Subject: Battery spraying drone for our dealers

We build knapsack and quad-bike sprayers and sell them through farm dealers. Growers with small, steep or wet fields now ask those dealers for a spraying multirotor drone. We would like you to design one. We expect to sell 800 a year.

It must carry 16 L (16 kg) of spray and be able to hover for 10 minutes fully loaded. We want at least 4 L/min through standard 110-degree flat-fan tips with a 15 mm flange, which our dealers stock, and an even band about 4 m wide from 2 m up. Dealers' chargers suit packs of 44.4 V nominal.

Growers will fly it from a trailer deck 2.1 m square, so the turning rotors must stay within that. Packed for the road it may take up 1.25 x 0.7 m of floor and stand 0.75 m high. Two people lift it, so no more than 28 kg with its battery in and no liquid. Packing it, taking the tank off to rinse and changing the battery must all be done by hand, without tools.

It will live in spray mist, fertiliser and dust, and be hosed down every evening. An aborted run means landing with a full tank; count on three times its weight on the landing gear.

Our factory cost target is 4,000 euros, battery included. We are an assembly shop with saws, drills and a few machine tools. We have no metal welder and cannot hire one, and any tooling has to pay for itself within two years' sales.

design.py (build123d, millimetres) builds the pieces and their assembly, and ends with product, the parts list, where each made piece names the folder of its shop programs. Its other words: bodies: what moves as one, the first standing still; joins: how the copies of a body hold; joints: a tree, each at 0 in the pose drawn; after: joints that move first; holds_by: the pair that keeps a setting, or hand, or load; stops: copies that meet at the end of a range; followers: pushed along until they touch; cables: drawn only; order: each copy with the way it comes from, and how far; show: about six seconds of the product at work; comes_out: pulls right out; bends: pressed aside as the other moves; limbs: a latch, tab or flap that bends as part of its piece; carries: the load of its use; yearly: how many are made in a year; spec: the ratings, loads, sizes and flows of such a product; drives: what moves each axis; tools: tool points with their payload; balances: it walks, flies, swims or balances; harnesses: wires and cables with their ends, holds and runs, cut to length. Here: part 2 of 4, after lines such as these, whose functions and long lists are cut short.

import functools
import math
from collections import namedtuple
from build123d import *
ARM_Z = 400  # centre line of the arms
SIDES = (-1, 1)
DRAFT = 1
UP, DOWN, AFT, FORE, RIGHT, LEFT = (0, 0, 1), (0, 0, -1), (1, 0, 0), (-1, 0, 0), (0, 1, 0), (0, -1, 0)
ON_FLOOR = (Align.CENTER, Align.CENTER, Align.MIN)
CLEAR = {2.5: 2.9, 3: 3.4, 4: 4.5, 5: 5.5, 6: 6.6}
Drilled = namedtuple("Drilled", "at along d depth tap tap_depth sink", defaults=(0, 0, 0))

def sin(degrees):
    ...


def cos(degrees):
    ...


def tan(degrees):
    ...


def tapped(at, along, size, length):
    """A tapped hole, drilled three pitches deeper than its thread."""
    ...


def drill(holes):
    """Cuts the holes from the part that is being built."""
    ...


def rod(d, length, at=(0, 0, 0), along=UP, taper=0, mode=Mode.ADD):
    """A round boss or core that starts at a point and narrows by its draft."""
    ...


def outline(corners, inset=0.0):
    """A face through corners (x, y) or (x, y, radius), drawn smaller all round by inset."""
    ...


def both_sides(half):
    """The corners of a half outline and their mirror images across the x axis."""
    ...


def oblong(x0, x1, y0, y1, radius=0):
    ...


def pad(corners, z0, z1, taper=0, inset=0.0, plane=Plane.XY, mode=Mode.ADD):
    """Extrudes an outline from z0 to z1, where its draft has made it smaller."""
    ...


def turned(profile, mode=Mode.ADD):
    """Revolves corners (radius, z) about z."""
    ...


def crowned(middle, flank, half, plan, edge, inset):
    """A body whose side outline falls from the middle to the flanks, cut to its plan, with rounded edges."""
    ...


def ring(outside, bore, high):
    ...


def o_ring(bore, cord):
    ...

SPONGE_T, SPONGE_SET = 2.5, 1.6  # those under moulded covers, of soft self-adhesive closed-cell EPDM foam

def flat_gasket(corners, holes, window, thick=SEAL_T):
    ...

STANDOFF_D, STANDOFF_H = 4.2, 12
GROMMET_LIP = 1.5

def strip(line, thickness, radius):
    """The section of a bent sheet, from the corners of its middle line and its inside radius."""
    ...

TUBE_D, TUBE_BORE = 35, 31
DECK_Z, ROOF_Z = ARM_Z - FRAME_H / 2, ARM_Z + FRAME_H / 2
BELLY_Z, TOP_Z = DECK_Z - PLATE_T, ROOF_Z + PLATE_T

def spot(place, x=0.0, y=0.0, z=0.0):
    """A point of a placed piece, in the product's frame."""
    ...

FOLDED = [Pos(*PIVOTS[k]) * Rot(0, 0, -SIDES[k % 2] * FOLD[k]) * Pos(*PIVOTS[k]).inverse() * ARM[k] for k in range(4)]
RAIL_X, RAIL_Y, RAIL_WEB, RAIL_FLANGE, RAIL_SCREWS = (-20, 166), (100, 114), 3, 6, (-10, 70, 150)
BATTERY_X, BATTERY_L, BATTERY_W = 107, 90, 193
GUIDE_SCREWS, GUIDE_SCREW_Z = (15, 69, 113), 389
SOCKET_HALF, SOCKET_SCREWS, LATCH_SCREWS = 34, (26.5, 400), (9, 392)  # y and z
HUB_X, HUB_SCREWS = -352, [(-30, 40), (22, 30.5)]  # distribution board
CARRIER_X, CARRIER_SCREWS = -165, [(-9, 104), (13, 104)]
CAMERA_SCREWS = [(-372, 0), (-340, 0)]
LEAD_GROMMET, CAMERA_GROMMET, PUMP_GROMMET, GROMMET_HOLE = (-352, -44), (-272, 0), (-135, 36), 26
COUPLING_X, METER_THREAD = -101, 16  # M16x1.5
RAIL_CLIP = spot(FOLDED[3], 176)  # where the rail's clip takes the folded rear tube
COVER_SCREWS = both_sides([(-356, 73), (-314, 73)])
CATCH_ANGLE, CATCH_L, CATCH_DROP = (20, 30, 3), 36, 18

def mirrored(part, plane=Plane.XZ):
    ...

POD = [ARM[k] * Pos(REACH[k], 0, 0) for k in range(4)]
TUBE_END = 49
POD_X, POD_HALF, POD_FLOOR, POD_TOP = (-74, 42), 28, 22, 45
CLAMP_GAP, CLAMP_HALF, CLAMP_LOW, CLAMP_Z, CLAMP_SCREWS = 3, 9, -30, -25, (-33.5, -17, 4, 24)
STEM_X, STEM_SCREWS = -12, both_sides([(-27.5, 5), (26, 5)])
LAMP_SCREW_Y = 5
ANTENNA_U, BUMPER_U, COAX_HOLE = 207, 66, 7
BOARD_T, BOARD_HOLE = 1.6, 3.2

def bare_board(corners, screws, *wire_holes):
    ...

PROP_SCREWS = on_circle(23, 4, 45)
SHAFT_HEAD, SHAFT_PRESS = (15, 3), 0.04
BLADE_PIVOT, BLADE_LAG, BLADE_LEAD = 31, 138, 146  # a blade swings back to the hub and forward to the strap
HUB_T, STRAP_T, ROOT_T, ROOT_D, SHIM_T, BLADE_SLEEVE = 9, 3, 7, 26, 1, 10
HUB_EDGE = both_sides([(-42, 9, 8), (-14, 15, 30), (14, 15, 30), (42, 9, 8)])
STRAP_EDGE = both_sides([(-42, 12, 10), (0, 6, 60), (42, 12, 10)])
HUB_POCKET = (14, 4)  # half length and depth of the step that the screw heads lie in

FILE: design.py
def make_blade_hub():
    with BuildPart() as hub:
        pad(HUB_EDGE, 0, HUB_T)
        pad(oblong(-HUB_POCKET[0], HUB_POCKET[0], -20, 20), HUB_T - HUB_POCKET[1], HUB_T, mode=Mode.SUBTRACT)
        Hole(SHAFT_HEAD[0] / 2 + 0.05)
        with Locations(*PROP_SCREWS):
            Hole(CLEAR[4] / 2)
        with GridLocations(2 * BLADE_PIVOT, 0, 2, 1):
            Hole(6 / 2)
    return hub.part


def make_blade_strap():
    with BuildPart() as strap:
        pad(STRAP_EDGE, 0, STRAP_T)
        with GridLocations(2 * BLADE_PIVOT, 0, 2, 1):
            Hole(6.2 / 2)
    return strap.part


SLEEVE = (BLADE_SLEEVE, 6.2, ROOT_T + 2 * SHIM_T + 0.15)  # the bolt clamps the sleeve, never the root


def make_blade_sleeve():
    return ring(*SLEEVE)


def make_blade_washer():
    return ring(ROOT_D - 2, BLADE_SLEEVE + 0.2, SHIM_T)


# ---------------------------------------------------------------- lamps (z outward along the arm, 0 at the mount's end)
LAMP = [place * Plane((POD_X[1], 0, 0), RIGHT, AFT).location for place in POD]
LAMP_D, LAMP_L, LAMP_WALL, LENS_D, LENS_FLANGE, LAMP_BOARD_D = 41, 14, 2.4, 28, 1.8, 34.6
LAMP_BOARD_Z = TUBE_END - POD_X[1]
LAMP_SEAL, LAMP_GLAND = (LENS_D, 1.5), (30.4, 2)  # O-ring, and the bore and depth of the seat that squeezes it on to the lens
LENS_SEAT = LAMP_BOARD_Z + BOARD_T + LENS_FLANGE
LAMP_FLAT = 16.2  # two flats key board and lens in the housing
LAMP_KEY = oblong(-LAMP_D, LAMP_D, -LAMP_FLAT, LAMP_FLAT)


def make_lamp_housing():
    """Its bore is bedded on the tube's end in neutral silicone."""
    bore, gland, floor = TUBE_D / 2 + 0.1, LAMP_GLAND[0] / 2, LENS_SEAT + LAMP_GLAND[1]
    with BuildPart() as housing:
        pad(oblong(-10, 10, CLAMP_LOW, -19, 3), 0, LAMP_WALL, taper=DRAFT)
        turned([(bore + 0.15, 0), (LAMP_D / 2, 0), (LAMP_D / 2 - 0.4, LAMP_L, 3.5), (LENS_D / 2 + 0.2, LAMP_L), (LENS_D / 2 + 0.2, floor),
                (gland - LAMP_GLAND[1] * tan(DRAFT), floor), (gland, LENS_SEAT + 0.5), (gland + 0.3, LENS_SEAT), (bore, LENS_SEAT, 0.3)])
        for side in SIDES:
            pad(oblong(-6.5, 6.5, side * (LAMP_FLAT + 0.15), side * (bore + 0.5)), LENS_SEAT, LAMP_BOARD_Z + 0.3, taper=DRAFT)
        with Locations(*[(side * LAMP_SCREW_Y, CLAMP_Z) for side in SIDES]):
            Hole(CLEAR[3] / 2)
    return housing.part


def make_lamp_lens():
    r = LENS_D / 2
    with BuildPart() as lens:
        turned([(r - 1.8, 0), (LAMP_BOARD_D / 2, 0), (LAMP_BOARD_D / 2, LENS_FLANGE), (r, LENS_FLANGE), (r - 0.2, 8, 4), (5, 11, 12), (0, 11), (0, 9.2), (4.7, 9.2, 10),
                (r - 2, 6.7, 2.2)])
        pad(LAMP_KEY, 0, LAMP_L, mode=Mode.INTERSECT)
    return lens.part


def make_lamp_board():
    with BuildPart() as board:
        rod(LAMP_BOARD_D, BOARD_T)
        pad(LAMP_KEY, 0, BOARD_T, mode=Mode.INTERSECT)
    return board.part


def make_lamp_seal():
    return o_ring(*LAMP_SEAL)


# ---------------------------------------------------------------- nozzles
STEM_D, STEM_BORE, STEM_L, STEM_FLANGE, STEM_WINDOW = 19, 12, 60, 3, (9.6, 36)
STEM_HOLE = Drilled((14, 0, 7 - STEM_L), FORE, 1.8, 10)  # the screw that sets the yoke across the flight path
STEM = [place * Pos(STEM_X, 0, CLAMP_LOW) for place in POD]
YOKE = [Pos(*spot(place, z=-STEM_L - 11)) * Rot(0, 0, 90) for place in STEM]  # origin where the valve's ports cross
YOKE_D, YOKE_WALL, YOKE_START, YOKE_STRAIGHTS, YOKE_R, YOKE_DROOP, SOCKET_L = 12, 0.5, 8, (36, 42), 90, 16, 12
YOKE_PORT = YOKE_D - 0.06  # the collets of the push-in ports grip the tube
YOKE_END = Pos(YOKE_START + YOKE_STRAIGHTS[0], 0, -YOKE_R) * Rot(0, YOKE_DROOP, 0) * Pos(YOKE_STRAIGHTS[1], 0, YOKE_R)
NOZZLE = Pos(*spot(YOKE_END, 6))  # the elbow's corner
NOZZLE_L, NOZZLE_SPIGOT, TIP_D, TIP_FLANGE, TIP_FLATS = 29, 16, 15, 2, 8  # ISO 10626 tips have a 15 mm flange and flats of 8 mm
CAP_D, CAP_H, CAP_FLOOR, TIP_GASKET = 24, 21, 2.5, 1.5
BAYONET_LUG, BAYONET_Z, BAYONET_TURN = (20.6, 3.6, 3), 13, 60  # over both lugs, wide, high; their upper face above the tip's seat
FAN_SKEW = 8  # the two fans of a yoke stand this much off square to the flight path, and so pass each other


def stem_core():
    """The bore, and the window between the inner gussets where the hose comes in."""
    with BuildPart(mode=Mode.PRIVATE) as core:
        rod(STEM_BORE + 0.25 + 2 * STEM_L * tan(0.6), STEM_L, along=DOWN, taper=0.6)
        pad(oblong(-13, 0, -STEM_WINDOW[0] / 2 - 0.5, STEM_WINDOW[0] / 2 + 0.5, 1), 0, -STEM_WINDOW[1], taper=0.8)
    return core.part


def stem_moulding():
    with BuildPart(mode=Mode.PRIVATE) as stem:
        pad(oblong(-32, 31, -12, 12, 4), 0, -STEM_FLANGE, taper=DRAFT)
        rod(STEM_D, STEM_L, along=DOWN, taper=0.7)
        pad(oblong(6.5, 14.6, -2.9, 2.9, 1.5), -STEM_FLANGE, -STEM_L, taper=0.7)
        for side in SIDES:
            loft([Plane.XY.offset(-STEM_FLANGE) * outline(oblong(-28, 26, side * 8.2, side * 10.6)),
                  Plane.XY.offset(-16) * outline(oblong(-9, 9, side * 8.5, side * 10.3))], ruled=True)
        pad(oblong(-7.4, 7.4, -9.4, 9.4), -STEM_FLANGE, -16, taper=DRAFT)
        add(stem_core(), mode=Mode.SUBTRACT)
        drill([Drilled((x, y, 0), DOWN, CLEAR[3], STEM_FLANGE) for x, y in STEM_SCREWS])
    return stem.part


def make_nozzle_stem():
    with BuildPart() as stem:
        add(stem_moulding())
        drill([STEM_HOLE])
    return stem.part


VALVE_INLET, VALVE_GROOVE = 25, 10  # the set screw's tip lies in the groove


def make_drip_valve():
    """A tee with a spring diaphragm under it, which shuts when the pump stops."""
    with BuildPart() as valve:
        turned([(0, VALVE_INLET), (STEM_BORE / 2, VALVE_INLET), (STEM_BORE / 2, 19.2), (VALVE_GROOVE / 2, 18.6), (VALVE_GROOVE / 2, 17.4), (STEM_BORE / 2, 16.8),
                (STEM_BORE / 2, 11), (8, 11), (8, -14), (13, -16), (13, -31, 2), (8, -32), (8, -42), (4, -43), (4, -48), (0, -48)])
        rod(17, 2 * (YOKE_START + SOCKET_L), (-YOKE_START - SOCKET_L, 0, 0), AFT)
        with Locations((0, 0, -23)):
            Box(38, 5, 11)
            Box(5, 38, 11)
        drill([Drilled((0, 0, VALVE_INLET), DOWN, 5, VALVE_INLET + 12), Drilled((-20, 0, 0), AFT, 6, 40),
               *[Drilled((side * (YOKE_START + SOCKET_L), 0, 0), (-side, 0, 0), YOKE_PORT, SOCKET_L) for side in SIDES]])
    return valve.part


def make_yoke_tube():
    with BuildPart() as tube:
        with BuildLine(Plane.XZ) as path:
            inner = Line((YOKE_START, 0), (YOKE_START + YOKE_STRAIGHTS[0], 0))
            bend = JernArc(inner @ 1, (1, 0), YOKE_R, -YOKE_DROOP)
            Line(bend @ 1, bend @ 1 + (bend % 1) * YOKE_STRAIGHTS[1])
        with BuildSketch(Plane.YZ.offset(YOKE_START)):
            Circle(YOKE_D / 2)
            Circle(YOKE_D / 2 - YOKE_WALL, mode=Mode.SUBTRACT)
        sweep(path=path.line)
    return tube.part


def make_nozzle_body():
    inlet = Vector(-cos(YOKE_DROOP), 0, sin(YOKE_DROOP))
    with BuildPart() as elbow:
        turned([(0, 8), (8.5, 8, 3), (8.5, -8), (7, -9), (7, -13), (NOZZLE_SPIGOT / 2, -14), (NOZZLE_SPIGOT / 2, -24), (7.5, -25), (7.5, -NOZZLE_L), (0, -NOZZLE_L)])
        with Locations((0, 0, BAYONET_Z - BAYONET_LUG[2] - TIP_FLANGE - TIP_GASKET - NOZZLE_L)):
            Box(*BAYONET_LUG, rotation=(0, 0, FAN_SKEW + 90 + BAYONET_TURN / 2), align=ON_FLOOR)
        rod(15.5, SOCKET_L + 4, inlet * 2, inlet)
        drill([Drilled(inlet * (SOCKET_L + 6), -inlet, YOKE_PORT, SOCKET_L), Drilled(inlet * 7, -inlet, 6, 7), Drilled((0, 0, -NOZZLE_L), UP, 10, NOZZLE_L + 5)])
    return elbow.part


def make_tip_strainer():
    with BuildPart() as strainer:  # its flange is the tip's gasket, drawn as squeezed
        turned([(3.5, 0), (TIP_D / 2, 0), (TIP_D / 2, TIP_GASKET), (4.5, TIP_GASKET), (4.5, 18), (3.5, 18)])
    return strainer.part


def make_spray_tip():
    with BuildPart() as tip:
        turned([(2.5, 0), (TIP_D / 2, 0), (TIP_D / 2, -TIP_FLANGE), (5, -TIP_FLANGE), (4.5, -8, 2), (0.5, -8), (0.5, -5), (2.5, -3)])
        pad([(0, -6), (-1, -8.5), (1, -8.5)], -6, 6, plane=Plane.YZ, mode=Mode.SUBTRACT)  # the fan's slit
        for side in SIDES:
            pad(oblong(-6, 6, side * TIP_FLATS / 2, side * 6), -TIP_FLANGE, -9, mode=Mode.SUBTRACT)
    return tip.part


def nozzle_cap_core():
    """The bore, the two grooves that let the lugs in, and the slot that keys the tip."""
    top, (long, wide, high) = CAP_H - CAP_FLOOR, BAYONET_LUG
    with BuildPart(mode=Mode.PRIVATE) as core:
        rod(NOZZLE_SPIGOT + 0.5, top, (0, 0, top), DOWN, taper=0.6)
        pad(oblong(-long / 2, long / 2, -wide / 2, wide / 2), top, BAYONET_Z - high - 0.6, taper=0.6, inset=-0.25, plane=Plane(Rot(0, 0, 90 - BAYONET_TURN / 2)))
        pad(oblong(-5.2, 5.2, -TIP_FLATS / 2 - 0.15, TIP_FLATS / 2 + 0.15, 1.5), 0, -CAP_FLOOR, taper=DRAFT)
    return core.part


def bayonet_window(side, reach=CAP_D):
    """A lug turns along its upper edge, over a hump that the gasket's spring keeps it behind."""
    low = BAYONET_Z - BAYONET_LUG[2] - 0.6
    with BuildPart(mode=Mode.PRIVATE) as window:
        pad([(7.2, low), (7.2, BAYONET_Z), (1, BAYONET_Z), (-1.4, BAYONET_Z - 0.3), (-2, BAYONET_Z), (-6.8, BAYONET_Z), (-6.8, low)], 0, -reach,
            plane=Plane(Rot(0, 0, 90 - 90 * side) * Plane.XZ.location))
    return window.part


def make_nozzle_cap():
    """A bayonet cap; z = 0 is the seat of the tip's flange, and the wings lie along the fan."""
    top = CAP_H - CAP_FLOOR
    with BuildPart() as cap:
        turned([(0, -CAP_FLOOR), (CAP_D / 2 - 2.5, -CAP_FLOOR, 1.5), (CAP_D / 2 - 0.4, 4, 4), (CAP_D / 2, top), (0, top)])
        loft([Plane.XY.offset(top) * outline(oblong(-16.5, 16.5, -1.8, 1.8, 1.2)), Plane.XY.offset(5) * outline(oblong(-15, 15, -1.4, 1.4, 1.2))], ruled=True)
        add([nozzle_cap_core(), *map(bayonet_window, SIDES)], mode=Mode.SUBTRACT)
    return cap.part


# ---------------------------------------------------------------- clamps on the rear arms (x along the tube, split at z = 0)
CLIP_WALL, CLIP_GAP, CLIP_SCREW_Y, BUMPER_W, SADDLE_W = 3, 0.5, 24, 11, 28
ANTENNA_D, ANTENNA_SEAT, ANTENNA_TOP, TOWER_TOP, WHIP_D, WHIP_TOP, WHIP_END = 19, 34, 88, 53, 8, 30, 133


def clip_pins(bosses=(1,)):
    with BuildPart(mode=Mode.PRIVATE) as pins:
        for side in SIDES:
            if side in bosses:
                rod(2.45, CLIP_GAP + 10, (0, side * CLIP_SCREW_Y, 0), taper=0.6)
            else:
                rod(3.2, CLIP_GAP + CLIP_WALL, (0, side * CLIP_SCREW_Y, 0))
    return pins.part


def half_clip(wide, tower=None, bosses=(1,)):
    """Half a ring; on each side it has a screw's seat, or a boss for the other half's screw."""
    outer = TUBE_D / 2 + CLIP_WALL
    with BuildPart(mode=Mode.PRIVATE) as clip:
        rod(2 * outer, wide + 2, (-wide / 2 - 1, 0, 0), AFT)
        pad(oblong(-wide / 2, wide / 2, -outer - 5, outer + 5), CLIP_GAP, outer + 1, taper=DRAFT, mode=Mode.INTERSECT)
        pad(oblong(-4.4, 4.4, -CLIP_SCREW_Y - 4.2, CLIP_SCREW_Y + 4.2, 3), CLIP_GAP, CLIP_GAP + CLIP_WALL, taper=DRAFT)
        for side in bosses:
            rod(7.8, 10, (0, side * CLIP_SCREW_Y, CLIP_GAP), taper=DRAFT)
        if tower:
            rod(tower[0], tower[1] - 12, (0, 0, 12), taper=DRAFT)
        rod(TUBE_D, wide + 2, (-wide / 2 - 1, 0, 0), AFT, mode=Mode.SUBTRACT)
        add(clip_pins(bosses), mode=Mode.SUBTRACT)
    return clip.part


def make_bumper_half():
    with BuildPart() as bumper:
        add(half_clip(BUMPER_W, bosses=SIDES))
    return bumper.part


JAW_MOUTH, JAW_ROOT = 31, 8.2  # the jaws let go of the folded front arm at about 45 N
CLIP_REACH = round(abs(Plane(FOLDED[1]).to_local_coords((FOLDED[3] * Pos(BUMPER_U)).position).Y), 1)  # from the rear tube to the folded front tube


def jaws(reach, foot):
    """The section of an open ring round a tube at reach, with flared lips, on a neck that begins at foot."""
    bore, mouth = TUBE_D / 2 + 0.35, JAW_MOUTH / 2
    lip = reach + math.sqrt(bore ** 2 - mouth ** 2)
    with BuildSketch(mode=Mode.PRIVATE) as section:
        with Locations((0, reach)):
            Circle(bore + CLIP_WALL)
        add(outline(oblong(-8, 8, foot, reach)))
        add(outline(oblong(-mouth - CLIP_WALL, mouth + CLIP_WALL, reach, lip + 4.5)))
        add(outline([(-mouth, reach), (mouth, reach), (mouth, lip + 1), (mouth + 2, lip + 4.5), (mouth + 2, lip + 20), (-mouth - 2, lip + 20), (-mouth - 2, lip + 4.5),
                     (-mouth, lip + 1)]), mode=Mode.SUBTRACT)
        with Locations((0, reach)):
            Circle(bore, mode=Mode.SUBTRACT)
    return section.sketch


ARM_CLIP_HOLES = [Drilled((0, side * CLIP_SCREW_Y, CLIP_GAP), UP, 3.2, CLIP_WALL) for side in SIDES]


def arm_clip_moulding():
    """The outer half of a rear arm's bumper, with jaws for the folded front arm; it parts in its middle plane."""
    outer, ear = TUBE_D / 2 + CLIP_WALL, CLIP_SCREW_Y + 3.6
    with BuildSketch(mode=Mode.PRIVATE) as section:
        Circle(outer)
        add([outline(oblong(-ear, ear, 0, CLIP_GAP + CLIP_WALL)), jaws(CLIP_REACH, TUBE_D / 2)])
        add(outline(oblong(-5, 5, outer, CLIP_REACH - outer - 0.3, 1)), mode=Mode.SUBTRACT)
        Circle(TUBE_D / 2, mode=Mode.SUBTRACT)
        add(outline(oblong(-ear, ear, -outer - 1, CLIP_GAP)), mode=Mode.SUBTRACT)
    with BuildPart(mode=Mode.PRIVATE) as clip:
        extrude(Plane.YZ * section.face(), BUMPER_W / 2, dir=AFT, taper=0.6)
        mirror(about=Plane.YZ)
    return clip.part


def make_arm_clip():
    with BuildPart() as clip:
        add(arm_clip_moulding())
        drill(ARM_CLIP_HOLES)
    return clip.part


RAIL_CLIP_T = 0.8


def make_rail_clip():
    """A spring steel tool clip, its foot on z = 0."""
    reach, r = RAIL_CLIP[1] - RAIL_Y[1], (TUBE_D + RAIL_CLIP_T) / 2 / cos(20) + 0.1
    jaw = [(9, RAIL_CLIP_T / 2), *[(r * cos(angle), reach + r * sin(angle)) for angle in (-44, -4, 36)], (r + 1, reach + r)]
    with BuildPart() as clip:
        pad(strip([*[(-y, z) for y, z in jaw[::-1]], *jaw], RAIL_CLIP_T, 3), -6, 6, plane=Plane.YZ)
        drill([Drilled((0, 0, 0), UP, CLEAR[4], RAIL_CLIP_T)])
    return clip.part


def make_antenna_saddle():
    with BuildPart() as saddle:
        add(half_clip(SADDLE_W, (26, TOWER_TOP)))
        rod(ANTENNA_D + 0.5, TOWER_TOP - ANTENNA_SEAT, (0, 0, TOWER_TOP), DOWN, taper=0.6, mode=Mode.SUBTRACT)
        rod(20.4, ANTENNA_SEAT - CLIP_WALL - 10, (0, 0, 10), taper=DRAFT, mode=Mode.SUBTRACT)
        Hole(COAX_HOLE / 2)
    return saddle.part


def make_whip_holder():
    with BuildPart() as holder:
        add(half_clip(SADDLE_W, (14.5, WHIP_TOP + 4)))
        rod(WHIP_D + 0.4, 14, (0, 0, WHIP_TOP + 4), DOWN, taper=0.6, mode=Mode.SUBTRACT)
        Hole(5 / 2)
    return holder.part


def make_rtk_antenna():
    with BuildPart() as antenna:
        rod(ANTENNA_D, ANTENNA_TOP - ANTENNA_SEAT)
        fillet(antenna.edges().group_by(Axis.Z)[-1], 2)
    return antenna.part


WHIP_L = WHIP_END - WHIP_TOP + 10


def make_whip_antenna():
    with BuildPart() as whip:
        turned([(0, 0), (WHIP_D / 2, 0), (WHIP_D / 2, 30), (WHIP_D / 2 + 0.5, 32), (WHIP_D / 2 - 0.3, WHIP_L, 1.5), (0, WHIP_L)])
    return whip.part


# ---------------------------------------------------------------- pump group (origin under the bottom plate)
CARRIER = Pos(CARRIER_X, 0, BELLY_Z)
SHEET_T, BEND_R = 2, 2
CARRIER_HALF, CARRIER_DEPTH, STRAP_HALF = 92, 134, 13
CARRIER_LINE = [(-112, -1), (1 - CARRIER_HALF, -1), (1 - CARRIER_HALF, 1 - CARRIER_DEPTH), (CARRIER_HALF - 1, 1 - CARRIER_DEPTH), (CARRIER_HALF - 1, -1), (112, -1)]
CARRIER_SIDE = [(-16, 1), (-16, -58, 6), (-46, -72, 3), (-46, -108, 3), (-STRAP_HALF, -108, 3), (-STRAP_HALF, -140), (STRAP_HALF, -140), (STRAP_HALF, -108, 3),
                (46, -108, 3), (46, -72, 3), (20, -58, 6), (20, 1)]
PUMP_X, PUMP_Z, PUMP_HEAD, PUMP_MOTOR, PUMP_PAD_T, PUMP_SCREW = 26.5, -90, (43, 46, 37), (34, 44), 3, 14
PUMP_SHAFT_Y, PUMP_OUTLET_Y, PUMP_INLET = 17, 40, (24, -33)  # from the mounting face; the inlet's mouth, y and z
PUMP_SPACER = (6, 3.2, 2.5)  # the screws clamp these, and squeeze the pad by a sixth
PUMP = [CARRIER * Pos(end * PUMP_X, side * (CARRIER_HALF + PUMP_SPACER[2]), PUMP_Z) * Rot(0, 0, 90 - 90 * side) for end in SIDES for side in SIDES]
MANIFOLD, MANIFOLD_SCREWS, PORT, GALLERY = (84, 30, 22), [(0, -10), (0, 10)], 10, 8.5
RADAR, RADAR_SCREWS, TRAY_H = (60, 104, 19), (-24, -9, 9, 24), 18


def make_pump_carrier():
    with BuildPart() as carrier:
        pad(strip(CARRIER_LINE, SHEET_T, BEND_R), -50, 50, plane=Plane.YZ)
        pad(CARRIER_SIDE, -120, 120, plane=Plane.XZ, mode=Mode.INTERSECT)
        drill([*[Drilled((x, y, 0), DOWN, CLEAR[4], SHEET_T) for x, y in both_sides(CARRIER_SCREWS)],
               *[Drilled((x, y, -CARRIER_DEPTH), UP, CLEAR[4], SHEET_T) for x, y in MANIFOLD_SCREWS],
               *[Drilled((end * PUMP_X + side * PUMP_SCREW, -100, PUMP_Z), RIGHT, CLEAR[3], 200) for end in SIDES for side in SIDES],
               Drilled((3, -100, -38), RIGHT, 18, 200)])
    return carrier.part


def make_pump():
    """Origin in the middle of its mounting face, y outward: head, motor above, inlet elbow below."""
    wide, deep, high = PUMP_HEAD
    with BuildPart() as pump:
        pad(oblong(-wide / 2, wide / 2, 0, deep, 3), 4 - high / 2, high / 2)
        pad(oblong(-wide / 2 - 1, wide / 2 + 1, 0, deep + 1, 3), -high / 2, 4 - high / 2)
        rod(*PUMP_MOTOR, (0, PUMP_SHAFT_Y + 0.5, high / 2))
        fillet(pump.edges().group_by(Axis.Z)[-1], 2)
        for x, y in both_sides([(-17, 19), (17, 19)]):
            rod(5, 2, (x, deep / 2 + y, high / 2))
        rod(9.5, 4, (0, PUMP_OUTLET_Y, high / 2))
        rod(12, 23, (0, PUMP_OUTLET_Y - 3, -high / 2), DOWN)
        rod(13, 19, (0, *PUMP_INLET), RIGHT)
        drill([*[Drilled((side * PUMP_SCREW, 0, 0), RIGHT, 3, 7) for side in SIDES], Drilled((0, *PUMP_INLET), RIGHT, 5, 16),
               Drilled((0, PUMP_OUTLET_Y - 1, high / 2 + 4), DOWN, 4.6, high / 2 + 4 - PUMP_INLET[1])])
        with Locations((0, PUMP_SHAFT_Y, high / 2)):
            add(pump_rotor(0.1), mode=Mode.SUBTRACT)
    return pump.part


def pump_rotor(play=0.0):
    with BuildPart(mode=Mode.PRIVATE) as rotor:  # magnet, shaft and eccentric
        turned([(0, 36 + play), (10 + play, 36 + play), (10 + play, 8 - play), (2.5 + play, 8 - play), (2.5 + play, -24 - play), (0, -24 - play)])
        rod(17 if play else 14, 8 + 2 * play, (0 if play else 1, 0, -18 - play))
    return rotor.part


def make_pump_rotor():
    with BuildPart() as rotor:
        add(pump_rotor())
    return rotor.part


def make_pump_pad():
    with BuildPart() as rubber:
        with BuildSketch():
            RectangleRounded(40, 22, 3)
            with GridLocations(2 * PUMP_SCREW, 0, 2, 1):
                Circle(PUMP_SPACER[0] / 2, mode=Mode.SUBTRACT)
        extrude(amount=PUMP_PAD_T)
    return rubber.part


PORT_Z = CARRIER_DEPTH - SHEET_T + PUMP_Z + PUMP_INLET[1]  # level with the pumps' inlets
MANIFOLD_HOLES = [Drilled((MANIFOLD[0] / 2, 0, PORT_Z), FORE, GALLERY, MANIFOLD[0] - 13, PORT, 9),
                  *[Drilled((end * PUMP_X, side * MANIFOLD[1] / 2, PORT_Z), (0, -side, 0), GALLERY, MANIFOLD[1] / 2, PORT, 9) for end in SIDES for side in SIDES],
                  Drilled((0, 0, MANIFOLD[2]), DOWN, GALLERY, MANIFOLD[2] - PORT_Z, PORT, 9),
                  *[tapped((x, y, 0), UP, 4, 10) for x, y in MANIFOLD_SCREWS]]
FITTING_L = 12


def make_manifold():
    with BuildPart() as block:
        Box(*MANIFOLD, align=ON_FLOOR)
        drill(MANIFOLD_HOLES)
    return block.part


def push_fitting(across, bore):
    with BuildPart() as fitting:  # M10 with a sealing face
        with BuildSketch():
            RegularPolygon(across / 2, 6, major_radius=False)
        extrude(amount=4)
        rod(PORT, 6, along=DOWN)
        if bore:
            rod(across - 1, FITTING_L)
            Hole(bore / 2)
    return fitting.part


def make_outlet_fitting():
    return push_fitting(14, 5)


def make_inlet_fitting():
    return push_fitting(18, 7)


def make_gallery_plug():
    return push_fitting(13, 0)


TRAY_LINE = [(-RADAR[1] / 2 - 1, -TRAY_H), (-RADAR[1] / 2 - 1, -1), (RADAR[1] / 2 + 1, -1), (RADAR[1] / 2 + 1, -TRAY_H)]
RADAR_Z, RADAR_SCREW_Z = -5.5, -12


def make_radar_tray():
    with BuildPart() as tray:
        pad(strip(TRAY_LINE, SHEET_T, BEND_R), -RADAR[0] / 2, RADAR[0] / 2, plane=Plane.YZ)
        drill([*[Drilled((x, y, 0), DOWN, CLEAR[4], SHEET_T) for x, y in MANIFOLD_SCREWS],
               *[Drilled((x, -60, RADAR_SCREW_Z), RIGHT, CLEAR[3], 120) for x in RADAR_SCREWS]])
    return tray.part


RADAR_HOLES = [Drilled((x, side * RADAR[1] / 2, RADAR_SCREW_Z - RADAR_Z), (0, -side, 0), 3, 8) for x in RADAR_SCREWS for side in SIDES]


def make_terrain_radar():
    with BuildPart() as radar:
        pad(oblong(-RADAR[0] / 2, RADAR[0] / 2, -RADAR[1] / 2, RADAR[1] / 2, 3), 0, -RADAR[2])
        fillet(radar.edges().group_by(Axis.Z)[0], 2)
        drill(RADAR_HOLES)
    return radar.part


SOCKET_H, METER_DROP, METER_OUTLET, METER_NECK = 42, 42.5, 17, 15
METER = Pos(COUPLING_X, 0, BELLY_Z - GROMMET_LIP)  # meter and socket grip a thick grommet, so the socket follows the tank's plug


def make_coupling_socket():
    with BuildPart() as socket:
        turned([(METER_THREAD / 2, 0), (12, 0), (12, SOCKET_H), (11, SOCKET_H), (8.05, SOCKET_H - 5), (8.05, 18), (4.5, 18), (4.5, 12), (METER_THREAD / 2, 12)])
    return socket.part


def make_flow_meter():
    with BuildPart() as meter:
        turned([(0, METER_NECK), (METER_THREAD / 2, METER_NECK), (METER_THREAD / 2, 0), (11, 0), (11, -5), (8, -5), (8, -METER_DROP), (0, -METER_DROP)])
        rod(32, 26, (0, -13, -METER_DROP), RIGHT)
        rod(16.5, METER_OUTLET, (0, 0, -METER_DROP), FORE)
        rod(24, 14, (0, -7, -METER_DROP), RIGHT, mode=Mode.SUBTRACT)
        drill([Drilled((0, 0, METER_NECK), DOWN, 9, METER_DROP + METER_NECK - 6), Drilled((-METER_OUTLET, 0, -METER_DROP), AFT, 8, 15)])
    return meter.part


LEVEL_SENSOR = Pos(-76, 24, BELLY_Z)  # looks through the sump's wall


def make_level_sensor():
    with BuildPart() as sensor:
        pad(oblong(-14, 5, -12, 12, 2), 0, -2)
        pad(oblong(-4, 5, -10, 10, 2), -2, -40)
    return sensor.part


# ---------------------------------------------------------------- camera (origin under the bottom plate)
CAMERA = Pos(-356, 0, BELLY_Z)
CAMERA_HALF, CAMERA_BOLTS = 22, [(-18, -32), (-12, -52)]
CAMERA_LINE = [(-CAMERA_HALF - 1, -80), (-CAMERA_HALF - 1, -1), (CAMERA_HALF + 1, -1), (CAMERA_HALF + 1, -80)]
CAMERA_CHEEK = [(-23, 1), (-23, -20, 3), (-36, -26, 3), (-36, -42, 3), (-26, -50, 3), (-18, -70, 4), (15, -70, 4), (40, -14, 6), (40, 1)]
CAMERA_HOLES = [Drilled((x, side * CAMERA_HALF, z), (0, -side, 0), 3, 8) for x, z in CAMERA_BOLTS for side in SIDES]
LINK_ANTENNA = Pos(-297, 92, BELLY_Z)


def make_camera_bracket():
    with BuildPart() as bracket:
        pad(strip(CAMERA_LINE, SHEET_T, BEND_R), -50, 50, plane=Plane.YZ)
        pad(CAMERA_CHEEK, -30, 30, plane=Plane.XZ, mode=Mode.INTERSECT)
        drill([*[Drilled((x - CAMERA.position.X, y, 0), DOWN, CLEAR[4], SHEET_T) for x, y in CAMERA_SCREWS],
               *[Drilled((x, -30, z), RIGHT, CLEAR[3], 60) for x, z in CAMERA_BOLTS]])
    return bracket.part


def make_camera():
    with BuildPart() as camera:
        pad([(-29, -27, 3), (10, -20, 3), (17, -54, 3), (-21, -61, 3)], -CAMERA_HALF, CAMERA_HALF, plane=Plane.XZ)
        rod(20, 14, (-23, 0, -43), (-cos(12), 0, -sin(12)))
        drill(CAMERA_HOLES)
    return camera.part


def make_link_antenna():
    with BuildPart() as whip:  # its M6 stud goes through the bottom plate
        turned([(0, 9), (3, 9), (3, 0), (5.5, 0), (5.5, -8), (WHIP_D / 2, -10), (WHIP_D / 2 - 0.5, -102, 1.5), (0, -102)])
    return whip.part

# ---------------------------------------------------------------- avionics
HUB = Pos(HUB_X, 0, BELLY_Z + STANDOFF_H)
HUB_BOARD = both_sides([(-36, 46, 3), (-8, 64, 3), (36, 64, 3)])
HUB_LEADS, MAIN_LEADS, MAIN_LEAD_HOLE = (LEAD_GROMMET[0] - HUB_X, LEAD_GROMMET[1]), both_sides([(0, 5.6)]), 6.5
PILOT_PAD_T = 3
PILOT = Pos(-260, 0, TOP_Z + PILOT_PAD_T)  # the flight controller, on its foam pad
PILOT_CASE, PILOT_WALL, PILOT_LEDGE, PILOT_SCREWS = (64, 92, 14), 2.5, 5, both_sides([(-25, 39), (25, 39)])
PILOT_BOARD = oblong(-29, 29, -43, 43, 4)
PILOT_WINDOW, PILOT_FINS, LID_T, FIN = oblong(-26, -10, -30, 30, 3), (-4, 2, 8, 14, 20), 2, (1.6, 6)
RECEIVER = (34, 42, 11)
RECEIVERS = [Pos(-170, 0, DECK_Z + k * RECEIVER[2]) for k in range(2)]


def make_distribution_board():
    return bare_board(HUB_BOARD, both_sides(HUB_SCREWS), (MAIN_LEAD_HOLE, [(HUB_LEADS[0] + x, HUB_LEADS[1] + y) for x, y in MAIN_LEADS]))


COVER = Pos(HUB_X, 0, DECK_Z + SPONGE_SET)
COVER_H, COVER_WALL, COVER_EAR = 38, 2, 3
COVER_STOP_D = 7  # bosses under the ears set the gasket's squeeze
COMB_X, COMB_T = 37, 6
COVER_ROOM = both_sides([(-37.2, 46.7, 4), (-8.4, 65.2, 4), (COMB_X + COMB_T + 10, 65.2)])
POWER_Y, POWER_SOCKET = (-14, 14, -50, 50), (21.4, 10.6)  # the arms' XT90 sockets, and their width and height
COMB_Z = 29  # the leads pass the comb at this height
COMB_HOLES = {"J6": (-23, 3), "J7": (23, 3), "J8": (-52, 3), "J9": (52, 3), "J10": (-38, 4.6), "J11": (38, 3.6), "J12": (-12, 5.6), "J13": (12, 6), "J14": (0, 3.8)}  # y, bore


def cover_foot(ears=True):
    """The cover's outline on the plate, with or without its ears."""
    (nose, shoulder, _), (knee, flank, _) = COVER_ROOM[:2]
    ear, back = COVER_SCREWS[0][1] + 4, COMB_X + COMB_T
    side = [(knee - 0.6, ear, 3), (back, ear, 3)] if ears else [(back, flank + COVER_WALL, 1)]
    return both_sides([(nose - COVER_WALL, shoulder + 1.1, 6), (knee - 0.6, flank + COVER_WALL), *side])


def cover_room():
    """Two ribs under the roof take the comb between them."""
    roof = COVER_H - COVER_WALL
    with BuildPart(mode=Mode.PRIVATE) as room:
        pad(COVER_ROOM, 0, roof, taper=DRAFT)
        for x in (COMB_X - 1.5, COMB_X + COMB_T):
            pad(oblong(x, x + 1.5, -70, 70), roof, roof - 3, taper=4, mode=Mode.SUBTRACT)
    return room.part


def make_board_cover():
    """Shuts the distribution board in against spray and wash water; its back is open for the comb."""
    with BuildPart() as cover:
        pad(COVER_ROOM, 0, COVER_H, taper=DRAFT, inset=-COVER_WALL)
        fillet(cover.edges().group_by(Axis.Z)[-1], 2)
        pad(cover_foot(), 0, COVER_EAR, taper=DRAFT)
        add(cover_room(), mode=Mode.SUBTRACT)
        split(bisect_by=Plane((COMB_X + COMB_T + 3, 0, 0), z_dir=(-cos(DRAFT), 0, -sin(DRAFT))))
        for x, y in COVER_SCREWS:
            rod(COVER_STOP_D, SPONGE_SET, (x - HUB_X, y, 0), DOWN, taper=3)
        drill([Drilled((x - HUB_X, y, COVER_EAR), DOWN, CLEAR[3], COVER_EAR + SPONGE_SET) for x, y in COVER_SCREWS])
    return cover.part


def make_cover_gasket():
    return flat_gasket(cover_foot(ears=False), [], both_sides([(-36.5, 45, 3), (-8, 63, 3), (COMB_X - 1, 63, 3)]), SPONGE_T)


def make_lead_comb():
    """The cover's back wall. The arms' sockets stand through it; each lead lies in a bore that is slit to the edge, and the cover squeezes the slits shut."""
    half, high = COVER_ROOM[1][1] + 0.3, COVER_H - COVER_WALL + 0.4
    floor = HUB.position.Z + BOARD_T - COVER.position.Z
    with BuildPart() as comb:  # the slits have no width
        pad([(-half, 0), (half, 0), (half - high * tan(DRAFT), high), (high * tan(DRAFT) - half, high)], 0, COMB_T)
        for y in POWER_Y:
            pad(oblong(y - POWER_SOCKET[0] / 2, y + POWER_SOCKET[0] / 2, floor, floor + POWER_SOCKET[1], 0.5), 0, COMB_T, mode=Mode.SUBTRACT)
        drill([Drilled((y, COMB_Z, 0), UP, d, COMB_T) for y, d in COMB_HOLES.values()])
    return comb.part


def make_flight_board():
    return bare_board(PILOT_BOARD, PILOT_SCREWS)


def pilot_room():
    """The two steps of the tray's pocket: down to the board, and under it between the corner ledges."""
    x, y = PILOT_CASE[0] / 2 - PILOT_WALL, PILOT_CASE[1] / 2 - PILOT_WALL
    return oblong(-x, x, -y, y, 4.2), both_sides([(-x + 1, y - 14, 5), (-x + 14, y - 1, 5), (x - 14, y - 1, 5), (x - 1, y - 14, 5)])


def make_flight_tray():
    long, wide, high = PILOT_CASE
    with BuildPart() as tray:
        Box(long, wide, high, align=ON_FLOOR)
        for room, floor in zip(pilot_room(), (PILOT_LEDGE, 2)):
            pad(room, floor, high, mode=Mode.SUBTRACT)
        with Locations(*PILOT_SCREWS):
            Hole(3 / 2)
    return tray.part


def pilot_lid_section():
    fins = [c for x in PILOT_FINS[::-1] for c in ((x + FIN[0] / 2, LID_T, 0.6), (x + FIN[0] / 2, LID_T + FIN[1], 0.6), (x - FIN[0] / 2, LID_T + FIN[1], 0.6),
                                                  (x - FIN[0] / 2, LID_T, 0.6))]
    half = PILOT_CASE[0] / 2
    return [(-half, 0, 0.4), (half, 0, 0.4), (half, LID_T, 0.4), *fins, (-half, LID_T, 0.4)]


def make_flight_lid():
    with BuildPart() as lid:
        pad(pilot_lid_section(), -PILOT_CASE[1] / 2, PILOT_CASE[1] / 2, plane=Plane.XZ)
        pad(PILOT_WINDOW, 0, LID_T, mode=Mode.SUBTRACT)
        with Locations(*PILOT_SCREWS):
            Hole(CLEAR[3] / 2)
    return lid.part


PILOT_PLUGS, PILOT_SEAL_T = [(-19, -15), (-19, 12)], 6


def make_flight_seal():
    """Closed-cell foam, stuck over the lid's window; it is slit to go round the two leads."""
    with BuildPart() as foam:
        pad(PILOT_WINDOW, 0, PILOT_SEAL_T, inset=-4)
        drill([Drilled((*at, 0), UP, COMB_HOLES[ref][1], PILOT_SEAL_T) for at, ref in zip(PILOT_PLUGS, ("J10", "J11"))])
    return foam.part


def make_flight_spacer():
    return ring(5, 3.2, PILOT_CASE[2] - PILOT_LEDGE - BOARD_T)


def make_flight_pad():
    with BuildPart() as foam:
        pad(oblong(-28, 28, -27, 27, 4), 0, PILOT_PAD_T)
    return foam.part


def make_receiver():
    with BuildPart() as case:
        Box(*RECEIVER, align=ON_FLOOR)
        fillet(case.edges().filter_by(Axis.Z), 3)
    return case.part


# ---------------------------------------------------------------- battery (z = 0 is the lower end of its case)
BATTERY = Pos(BATTERY_X, 0, 192.2)
CASE_H, CASE_WALL, CASE_R, CASE_BAND, CASE_PORT = 251, 2.2, 4, 1.5, 5
CASE_SCREWS = both_sides([(side * (BATTERY_L / 2 - CASE_PORT), BATTERY_W / 2 - CASE_PORT) for side in SIDES])
CASE_HOLES = [tapped((x, y, z), along, 3, 9) for x, y in CASE_SCREWS for z, along in ((0, UP), (CASE_H, DOWN))]
SHELL_T, FOOT_H, LID_H, LID_CHAMFER = 2.5, 7, 44, 16
FLOOR_RISE, BOND_LINE = 5, 0.5  # the base's floor enters the case, with this gap all round for the adhesive
FLOOR_RIB, FLOOR_BAYS, BAY_PITCH, BAY_HALF = 1.5, 10, 13.5, 38.5  # cross ribs under the floor
END_BAYS = [(-16, 16, 89.8), (36, 39.8, 85), (-39.8, -36, 85)]  # between and beside the feet: from x, to x, out to y
BREATHER, BREATHER_HOLE, BREATHER_Y = (7.6, 0.3), 2, 88  # a membrane over a hole in the floor
CASE_SEAL_W, LID_STOP_D = 4, 5.6  # the lid's gasket, and the bosses under its corners that set the squeeze
CELLS, CELL, TAB = 12, (80, 14, 219), (27, 16, 6)  # pouch cells; their tabs' offset, width and height up to the board
PLUG_X, PLUG_HALF, PLUG_SCREW_Y, HOOD = 53, 29, 24, (66, 34)  # the plug hangs in a hood behind the lid
GRIP_WINDOW, GRIP_Z = oblong(-18, 18, -7, 7, 3), 24
LEDGE_T, LATCH_LEDGE, SEAT_LEDGE = 3.2, (7, 10), (8.5, 24)  # reach and half width: one for the latch, and one at each end that lies on its guide
LID_RIB_X, LID_RIB_T, LID_RIB_DEPTH = 21, 2, 12  # ribs inside the lid's ends take the moment of those ledges
FINGER_WELL, WELL_DEPTH, BAR, BAR_SCREWS = oblong(-32, 32, -48, 48, 10), 21, (22, 176, 6), both_sides([(0, 56), (0, 72)])  # under the carrying bar
BUTTON_D, BUTTON_AT = 12, (65, 22)  # y and z on the lid's back


def case_section():
    """The outside with its sunk bands, and the room with a screw port in each corner."""
    def quarters(corners):
        return both_sides([*corners, *[(-c[0], *c[1:]) for c in reversed(corners)]])

    def band(x, y):
        return [(x - CASE_BAND, 22, 1), (x, 25, 1), (x, 46, 1), (x - CASE_BAND, 49, 1), (x - CASE_BAND, 68, 1), (x, 71, 1)], [(17, y, 1), (14, y - CASE_BAND, 1)]

    x, y = BATTERY_L / 2, BATTERY_W / 2
    side, end = band(x, y)
    inner_side, inner_end = band(x - CASE_WALL, y - CASE_WALL)
    port = [(x - CASE_WALL, y - 8.2, 1), (x - 8.2, y - 8.2, 3), (x - 8.2, y - CASE_WALL, 1)]
    return quarters([*side, (x, y, CASE_R), *end]), quarters([*inner_side, *port, *inner_end])


def make_battery_case():
    outside, room = case_section()
    with BuildPart() as case:
        pad(outside, 0, CASE_H)
        pad(room, 0, CASE_H, mode=Mode.SUBTRACT)
        drill(CASE_HOLES)
    return case.part


BATTERY_PLAN = oblong(-BATTERY_L / 2, BATTERY_L / 2, -BATTERY_W / 2, BATTERY_W / 2, CASE_R)


def faces_at(body, z):
    return body.faces().filter_by(Plane.XY).filter_by_position(Axis.Z, z - 0.01, z + 0.01)


def make_battery_base():
    """Carries the cells. Its floor is bonded into the case with polyurethane sealant, which holds it along all four sides and seals it."""
    rows = [(k - FLOOR_BAYS / 2) * BAY_PITCH + FLOOR_RIB / 2 for k in range(FLOOR_BAYS + 1)]
    bays = [oblong(-BAY_HALF, BAY_HALF, y, y + BAY_PITCH - FLOOR_RIB, 1.5) for y in rows[:-1]]
    bays += [oblong(x0, x1, side * rows[-1], side * y, 1.5) for x0, x1, y in END_BAYS for side in SIDES]
    with BuildPart() as base:
        pad(BATTERY_PLAN, 0, -SHELL_T, taper=DRAFT)
        chamfer(base.edges().group_by(Axis.Z)[0], 1.5)
        pad(case_section()[1], 0, FLOOR_RISE, taper=DRAFT, inset=BOND_LINE)
        fillet(faces_at(base, 0)[0].inner_wires()[0].edges(), 0.4)
        for bay in bays:
            pad(bay, -SHELL_T, FLOOR_RISE - SHELL_T, taper=DRAFT, mode=Mode.SUBTRACT)
        fillet(faces_at(base, FLOOR_RISE - SHELL_T).edges(), 0.6)
        for x, y in both_sides([(-26, 80), (26, 80)]):
            foot = oblong(x - 9.5, x + 9.5, y - 13, y + 13, 5)
            pad(foot, -SHELL_T, -SHELL_T - FOOT_H, taper=10)
            pad(foot, FLOOR_RISE, -FOOT_H, taper=10, inset=SHELL_T - 0.3 - FLOOR_RISE * tan(10), mode=Mode.SUBTRACT)
        fillet(faces_at(base, -FOOT_H).edges(), 1)
        with Locations(*CASE_SCREWS):
            Hole(CLEAR[3] / 2)
        with Locations((0, BREATHER_Y)):
            Hole(BREATHER_HOLE / 2)
    return base.part


def make_battery_breather():
    with BuildPart() as membrane:
        rod(*BREATHER)
    return membrane.part


def make_case_gasket():
    x, y = BATTERY_L / 2 - CASE_SEAL_W, BATTERY_W / 2 - CASE_SEAL_W
    window = both_sides([(-x, y - 6), (6 - x, y - 6, 2), (6 - x, y), (x - 6, y), (x - 6, y - 6, 2), (x, y - 6)])
    return flat_gasket(BATTERY_PLAN, [(LID_STOP_D, CASE_SCREWS)], window, SPONGE_T)


def lid_plan():
    x, y = BATTERY_L / 2, BATTERY_W / 2
    return both_sides([(-x, y - LID_CHAMFER, 5), (LID_CHAMFER - x, y, 5), (x - LID_CHAMFER, y, 5), (x, y - LID_CHAMFER, 5), (x, HOOD[1], 2), (*HOOD, 5)])


def grip_place(side):
    """In the middle of a finger window, z out of the lid's drafted end."""
    return Rot(0, 0, 90 - 90 * side) * Pos(0, BATTERY_W / 2, 0) * Rot(DRAFT - 90, 0, 0) * Pos(0, -GRIP_Z, 0)


def grip_window(side, outside=1):
    with BuildPart(mode=Mode.PRIVATE) as window:
        pad(GRIP_WINDOW, outside, -SHELL_T, taper=3, inset=-0.1 - outside * tan(3), plane=Plane(grip_place(side)))
    return window.part


BUTTON = Pos(BATTERY_L / 2, BUTTON_AT[0], 0) * Rot(0, 90 - DRAFT, 0) * Pos(-BUTTON_AT[1], 0, 0)
BUTTON_HOLE = Drilled(tuple(BUTTON.position), tuple(-BUTTON.z_axis.direction), BUTTON_D + 0.2, SHELL_T + 0.5)


def lid_moulding():
    roof, end = LID_H - SHELL_T, BATTERY_W / 2
    flank = [(SEAT_LEDGE[1], end + SEAT_LEDGE[0], 2), (SEAT_LEDGE[1] + 4, end, 6), (SEAT_LEDGE[1] + 9, end)]
    with BuildPart(mode=Mode.PRIVATE) as lid:
        pad(lid_plan(), 0, LID_H, taper=DRAFT)
        fillet(lid.edges().group_by(Axis.Z)[-1], 3)
        pad(BATTERY_PLAN, 0, SHELL_T, taper=DRAFT)
        pad(oblong(HOOD[0] - 2, HOOD[0] + LATCH_LEDGE[0], -LATCH_LEDGE[1], LATCH_LEDGE[1], 1), 0, LEDGE_T, taper=DRAFT)
        pad(both_sides([*[(-x, *rest) for x, *rest in reversed(flank)], *flank]), 0, LEDGE_T, taper=DRAFT)
        pad(lid_plan(), 0, roof, taper=DRAFT, inset=SHELL_T, mode=Mode.SUBTRACT)
        for x in (-LID_RIB_X, LID_RIB_X):
            for side in SIDES:
                pad(oblong(x - LID_RIB_T / 2, x + LID_RIB_T / 2, side * (end - SHELL_T - LID_RIB_DEPTH), side * (end - SHELL_T / 2)), roof, 0, taper=0.5)
        for x, y in CASE_SCREWS:
            rod(LID_STOP_D, SPONGE_SET, (x, y, 0), DOWN, taper=3)
        pad(FINGER_WELL, roof, roof - WELL_DEPTH, taper=3, inset=-SHELL_T)
        pad(FINGER_WELL, LID_H, LID_H - WELL_DEPTH, taper=3, mode=Mode.SUBTRACT)
        drill([Drilled((x, y, LID_H), DOWN, CLEAR[4], SHELL_T) for x, y in BAR_SCREWS])
        for side in SIDES:
            rod(6.4, roof - 3, (PLUG_X, side * PLUG_SCREW_Y, roof), DOWN, taper=0.6)
            add(grip_window(side), mode=Mode.SUBTRACT)
        drill([*[Drilled((x, y, SHELL_T), DOWN, CLEAR[3], SHELL_T + SPONGE_SET) for x, y in CASE_SCREWS],
               *[Drilled((PLUG_X, side * PLUG_SCREW_Y, 3), UP, 2.3, 9) for side in SIDES]])
    return lid.part


def make_battery_lid():
    with BuildPart() as lid:
        add(lid_moulding())
        drill([BUTTON_HOLE])
    return lid.part


BAR_EDGE = 1.5
BAR_HOLES = [tapped((x, y, -BAR[2] / 2), UP, 4, BAR[2] + 2) for x, y in BAR_SCREWS]


def make_carrying_bar():
    with BuildPart() as bar:
        Box(*BAR)
        fillet(bar.edges().filter_by(Axis.Y), BAR_EDGE)
        drill(BAR_HOLES)
    return bar.part


BUTTON_L = 18


def make_power_button():
    """A press switches the pack on or off; its ring blinks the charge."""
    r = BUTTON_D / 2
    with BuildPart() as button:
        turned([(0, -BUTTON_L), (r, -BUTTON_L), (r, 0), (7, 0), (6.5, 1.5), (4.5, 1.5), (4.5, 1), (4, 1), (4, 2), (0, 2)])
    return button.part


def make_button_nut():
    with BuildPart() as nut:
        with BuildSketch():
            RegularPolygon(7, 6, major_radius=False)
        extrude(amount=2.5)
        Hole(BUTTON_D / 2)
    return nut.part


def make_battery_grip():
    with BuildPart() as cup:
        pad(GRIP_WINDOW, 0, 1.5, inset=-1.5)
        pad(GRIP_WINDOW, 0, -16, taper=3)
        pad(GRIP_WINDOW, 1.5, -14.5, taper=3, inset=1.4, mode=Mode.SUBTRACT)
    return cup.part


BUMPER_PAD, BUMPER_RISE = (32, 44, 4), 69  # it meets the tank's sump, at this height on the case


def make_battery_bumper():
    with BuildPart() as rubber:
        with BuildSketch():
            RectangleRounded(*BUMPER_PAD[:2], 6)
        extrude(amount=BUMPER_PAD[2])
    return rubber.part


def make_cell():
    with BuildPart() as cell:
        Box(*CELL, align=ON_FLOOR)
        fillet(cell.edges().filter_by(Axis.Z), 2)
        with Locations(*[(side * TAB[0], 0, CELL[2]) for side in SIDES]):
            Box(TAB[1], 1.54, TAB[2] + BOARD_T + 2, align=ON_FLOOR)  # through the board, with the solder that fills its slot from above
    return cell.part


FOAM_T = 5  # two layers at each end, pressed by the case's sunk bands; the pouches swell into them


def make_cell_foam():
    with BuildPart() as foam:
        pad(oblong(-34, 34, 2, CELL[2] - 2, 3), 0, FOAM_T)
    return foam.part


LINER_T = 2  # squeezed to 1.3 by the sunk bands; keeps the pouches off the case


def make_cell_liner():
    with BuildPart() as foam:
        pad(oblong(-CELLS * CELL[1] / 2, CELLS * CELL[1] / 2, 0, CELL[2] + 2, 2), 0, LINER_T)
    return foam.part


STACK = BATTERY * Pos(0, 0, FLOOR_RISE)  # the cells stand on the base
MONITOR = STACK * Pos(0, 0, CELL[2] + TAB[2])
MONITOR_BOARD, MONITOR_LEADS = oblong(-39, 39, -86, 86, 3), (0, 20)
CELL_Y, TAB_SLOT = [(k - (CELLS - 1) / 2) * CELL[1] for k in range(CELLS)], (TAB[1] + 1.6, 1.6)


def make_battery_board():
    with BuildPart() as board:
        add(bare_board(MONITOR_BOARD, (), (MAIN_LEAD_HOLE, [(MONITOR_LEADS[0] + x, MONITOR_LEADS[1] + y) for x, y in MAIN_LEADS])))
        with BuildSketch():
            with GridLocations(2 * TAB[0], CELL[1], 2, CELLS):
                SlotOverall(*TAB_SLOT)
        extrude(amount=BOARD_T, mode=Mode.SUBTRACT)
    return board.part


POLE_Y, POLE, DATA_PIN, CONNECTOR_HALF = 9.5, (4, 14, 16), (1.5, 9, 2.5), 19  # blade contacts, and the two pins of the CAN bus


def make_battery_plug():
    """Its flange, bedded in sealant, shuts the hood, and its contacts lie deep in slots; z = 0 is the lid's rim."""
    with BuildPart() as plug:
        pad(oblong(-11, 10.2, -PLUG_HALF - 2.2, PLUG_HALF + 2.2, 2.5), 0, 3)
        pad(oblong(-6, 6, -CONNECTOR_HALF, CONNECTOR_HALF, 2), 3, 30)
        with GridLocations(0, 2 * POLE_Y, 1, 2):
            Box(POLE[0] + 0.1, POLE[1] + 1, POLE[2] + 1, align=ON_FLOOR, mode=Mode.SUBTRACT)
        drill([Drilled((side * DATA_PIN[2], 0, 0), UP, DATA_PIN[0] + 0.5, DATA_PIN[1] + 1) for side in SIDES])
        with GridLocations(0, 2 * PLUG_SCREW_Y, 1, 2):
            Hole(3.2 / 2)
    return plug.part


SOCKET = Pos(BATTERY_X + PLUG_X, 0, ARM_Z)
SOCKET_TOP, BOOT_H, BOOT_EXIT = 44, 22, (10, -CONNECTOR_HALF, -39)  # an angled boot leads the cables out under the frame, clear of the battery
SOCKET_GROMMET, SOCKET_SLEEVE = (10, 6, 3), (6, 4.3, 6)  # the socket floats on these, so that the guides and not the contacts place the battery


def make_battery_socket():
    with BuildPart() as socket:
        pad(oblong(-5, 5, -CONNECTOR_HALF, CONNECTOR_HALF, 1), BOOT_EXIT[2], SOCKET_TOP)
        pad(oblong(-5, BOOT_EXIT[0] + 8, -CONNECTOR_HALF, CONNECTOR_HALF, 1), BOOT_EXIT[2] - BOOT_H / 2, BOOT_EXIT[2] + BOOT_H / 2)
        pad(oblong(GROMMET_LIP, GROMMET_LIP + SOCKET_GROMMET[2], -SOCKET_HALF, SOCKET_HALF, 1), -8, 8)
        with Locations((0, 0, SOCKET_TOP)), GridLocations(0, 2 * POLE_Y, 1, 2):
            Box(*POLE, align=ON_FLOOR)
        chamfer(socket.edges().group_by(Axis.Z)[-1], 1.5)
        for side in SIDES:
            rod(DATA_PIN[0], DATA_PIN[1], (side * DATA_PIN[2], 0, SOCKET_TOP))
            drill([Drilled((GROMMET_LIP, side * SOCKET_SCREWS[0], 0), AFT, SOCKET_GROMMET[0], SOCKET_GROMMET[2])])
    return socket.part


def make_socket_grommet():
    hole, bore, panel = SOCKET_GROMMET
    with BuildPart() as rubber:
        rod(hole + 4, GROMMET_LIP, along=DOWN)
        rod(hole, panel + GROMMET_LIP)
        Hole(bore / 2)
    return rubber.part


LID = BATTERY * Pos(0, 0, CASE_H + SPONGE_SET)
LATCH_T, LATCH_R, LATCH_W, LATCH_OPEN = 0.8, 3.5, 32, 6
LATCH_EDGE = LID.position.Z + LEDGE_T + 0.3 - LATCH_SCREWS[1]
LATCH_LINE = [(0, -6), (0, LATCH_EDGE + 7), (11, LATCH_EDGE + 26)]  # from its screws; the flare is lead-in and thumb tab


def make_battery_latch():
    """Its window drops over the square ledge of the lid, which cannot cam it open."""
    with BuildPart() as leaf:
        pad(strip(LATCH_LINE, LATCH_T, LATCH_R), -LATCH_W / 2, LATCH_W / 2, plane=Plane.XZ)
        pad(oblong(-LATCH_LEDGE[1] - 1.5, LATCH_LEDGE[1] + 1.5, LATCH_EDGE - LEDGE_T - 3, LATCH_EDGE, 1), -1, 1, plane=Plane.YZ, mode=Mode.SUBTRACT)
        drill([Drilled((-1, side * LATCH_SCREWS[0], 0), AFT, CLEAR[3], 2) for side in SIDES])
    return leaf.part


GUIDE_T, GUIDE_LIP, GUIDE_PLAY = 3, 11, 0.5
GUIDE_KNEE, GUIDE_LEAN, GUIDE_FLARE = 27, 15, (3.6, 10)  # above the frame the plate leans out and the lips flare, to catch the battery
GUIDE_SEAT = LID.position.Z - ARM_Z


def behind_guide(depth=0.0):
    """All that lies outboard of the guide's back, or of a face at that depth in it."""
    with BuildPart(mode=Mode.PRIVATE) as room:
        pad([(depth, -90), (depth, GUIDE_KNEE), (depth - 80 * tan(GUIDE_LEAN), GUIDE_KNEE + 80), (-90, GUIDE_KNEE + 80), (-90, -90)], -150, 150, plane=Plane.YZ)
    return room.part


def make_left_guide():
    """Lies on the rail's inner face (y = 0); x = 0 is the battery's middle, z = 0 the rail's. Its ledge stands on the top plate and carries the battery."""
    inner, (out, up), screws, shelf = BATTERY_L / 2 + GUIDE_PLAY, GUIDE_FLARE, GUIDE_SCREW_Z - ARM_Z, TOP_Z - ARM_Z
    outer, tongue, reach = inner + 2.8, GUIDE_SCREWS[0] - BATTERY_X - 7, RAIL_Y[1] - RAIL_Y[0] - RAIL_WEB
    edge = [(-outer, -32, 2), (outer, -32, 2), (outer, 18), (outer + out + 1, 31, 1), (SEAT_LEDGE[1] - 4, GUIDE_SEAT, 15), (-SEAT_LEDGE[1] - 4, GUIDE_SEAT, 30), (-outer, 48, 5),
            (-outer - out - 0.3, GUIDE_KNEE + up + 0.8, 1), (-outer, GUIDE_KNEE), (-outer, screws + 8, 2), (tongue, screws + 8, 6), (tongue, screws - 8, 6), (-outer, screws - 8, 2)]
    with BuildPart() as guide:
        pad(edge, 6, -GUIDE_T, taper=DRAFT, inset=-0.03, plane=Plane.XZ)
        add(behind_guide(GUIDE_T), mode=Mode.INTERSECT)
        for side, knee in zip(SIDES, (GUIDE_KNEE, 18)):
            lip = [(inner, -29), (outer - 0.2, -29), (outer - 0.2, knee), (outer - 0.2 + out, knee + up), (inner + out, knee + up), (inner, knee)]
            pad([(side * x, z) for x, z in lip], 4, -GUIDE_T - GUIDE_LIP, taper=0.6, plane=Plane.XZ)
        add(behind_guide(), mode=Mode.SUBTRACT)
        pad(oblong(-28, 28, shelf, shelf + 2.6), -1, 3, plane=Plane.XZ)
        for x in GUIDE_SCREWS:
            rod(8, reach, (x - BATTERY_X, 0, screws), LEFT, taper=DRAFT)
            rod(3.45, reach + 0.5, (x - BATTERY_X, -reach, screws), RIGHT, taper=0.6, mode=Mode.SUBTRACT)
    return guide.part


def make_right_guide():
    return mirrored(make_left_guide())


# ---------------------------------------------------------------- tank (z = 0 is its shoulder)
TANK_Z, TANK_WALL = 430, 3
TANK_MIDDLE = [(-210, 0, 18), (58, 0, 18), (58, 66, 14), (188, 80, 24), (188, 194, 20), (156, 194, 22), (96, 155, 20), (-135, 155, 30), (-210, 98, 26)]
TANK_FLANK = [(-205, 0, 18), (55, 0, 18), (55, 68, 14), (184, 82, 24), (184, 184, 22), (148, 184, 24), (84, 134, 20), (-92, 134, 30), (-205, 62, 26)]
TANK_HALF = 160  # gives 16 L and headspace under the neck
TANK_PLAN = [(-232, 30), (-159, TANK_HALF, 30), (50, TANK_HALF, 200), (215, 100)]
NECK_DECK = [(-8, 44, 30), (70, 74, 60), (172, 74, 40)]
HANDLE = [(-198, 102, 14), (64, 128, 14), (16, 211, 26), (-114, 211, 26)]
HANDLE_EYE = [(-110, 150, 12), (-13, 150, 8), (19, 189, 12), (-110, 189, 18)]
HANDLE_HALF = 16
SPINE, SPINE_HALF = [(-202, 60, 10), (-202, 96, 18), (-136, 147, 25), (-100, 147, 10), (-100, 60, 10)], 56  # carries the nose's ridge on up the front slope
SUMP_HALF = 90
SUMP = both_sides([(-68, SUMP_HALF, 38), (54, SUMP_HALF, 27)])
FLUTE, FLUTE_DEPTH = oblong(-13, 13, -156, -90, 10), 2.5  # down each flank of the sump, and down its front
CATCH_Z, POCKET = BELLY_Z - CATCH_DROP - TANK_Z, (14, 8.5)  # the lock's pin lies just over the floor of a moulded pocket
SUMP_DEPTH, SUMP_DISH = 182, 4  # the last of the liquid gathers in the dish
NECK_LEAN = 5  # the filler neck leans aft
NECK = Pos(91.5, 0, 186) * Rot(0, NECK_LEAN, 0)
NECK_D, NECK_H, NECK_PITCH, NECK_STUB, NECK_HOLE = 100, 42, 4, 20, 82  # M100x4
DRAIN_X, DRAIN_D, DRAIN_H, DRAIN_PITCH, DRAIN_HOLE = 0, 48, 14, 3, 40  # M48x3
COUPLING_HOLE, COUPLING_SHANK = 24, 18
GASKET_T, GASKET_SET = 2, 1.7  # over the neck's bead
DRAIN_GASKET_T, DRAIN_GASKET_SET = 3, 2.5  # seats before the cap's thread runs out
CAP_WALL, CAP_RELIEF = 3, 0.5  # the thread's relief clears the neck's crests


def tank_forms(inset):
    """The upper tank with its spine, the deck that carries the neck, and the handle."""
    with BuildPart(mode=Mode.PRIVATE) as upper:
        pad(SPINE, inset - SPINE_HALF, SPINE_HALF - inset, inset=inset, plane=Plane.XZ)
        flanks = upper.edges().group_by(Axis.Y)
        fillet(flanks[0] + flanks[-1], 7 - inset)
        add(crowned(TANK_MIDDLE, TANK_FLANK, TANK_HALF + 5, TANK_PLAN, 14, inset))
    with BuildPart(mode=Mode.PRIVATE) as deck:
        pad(both_sides(NECK_DECK), 130, 187 - inset, taper=14, inset=inset)
        fillet(deck.edges().group_by(Axis.Z)[-1], 7 - inset)
        rod(NECK_D - 2 * inset, NECK_STUB + 15 - inset, (NECK * Pos(0, 0, -15)).position, NECK.z_axis.direction)
        fillet(deck.edges(Select.NEW), 2 + inset)
        fillet(deck.edges().sort_by(Axis.Z)[-1], 4 - inset)
    with BuildPart(mode=Mode.PRIVATE) as handle:
        pad(HANDLE, inset - HANDLE_HALF, HANDLE_HALF - inset, inset=inset, plane=Plane.XZ)
        pad(HANDLE_EYE, -HANDLE_HALF, HANDLE_HALF, inset=-inset, plane=Plane.XZ, mode=Mode.SUBTRACT)
        flanks = handle.edges().group_by(Axis.Y)
        fillet(flanks[0] + flanks[-1], 9 - inset)
    return upper.part, deck.part, handle.part
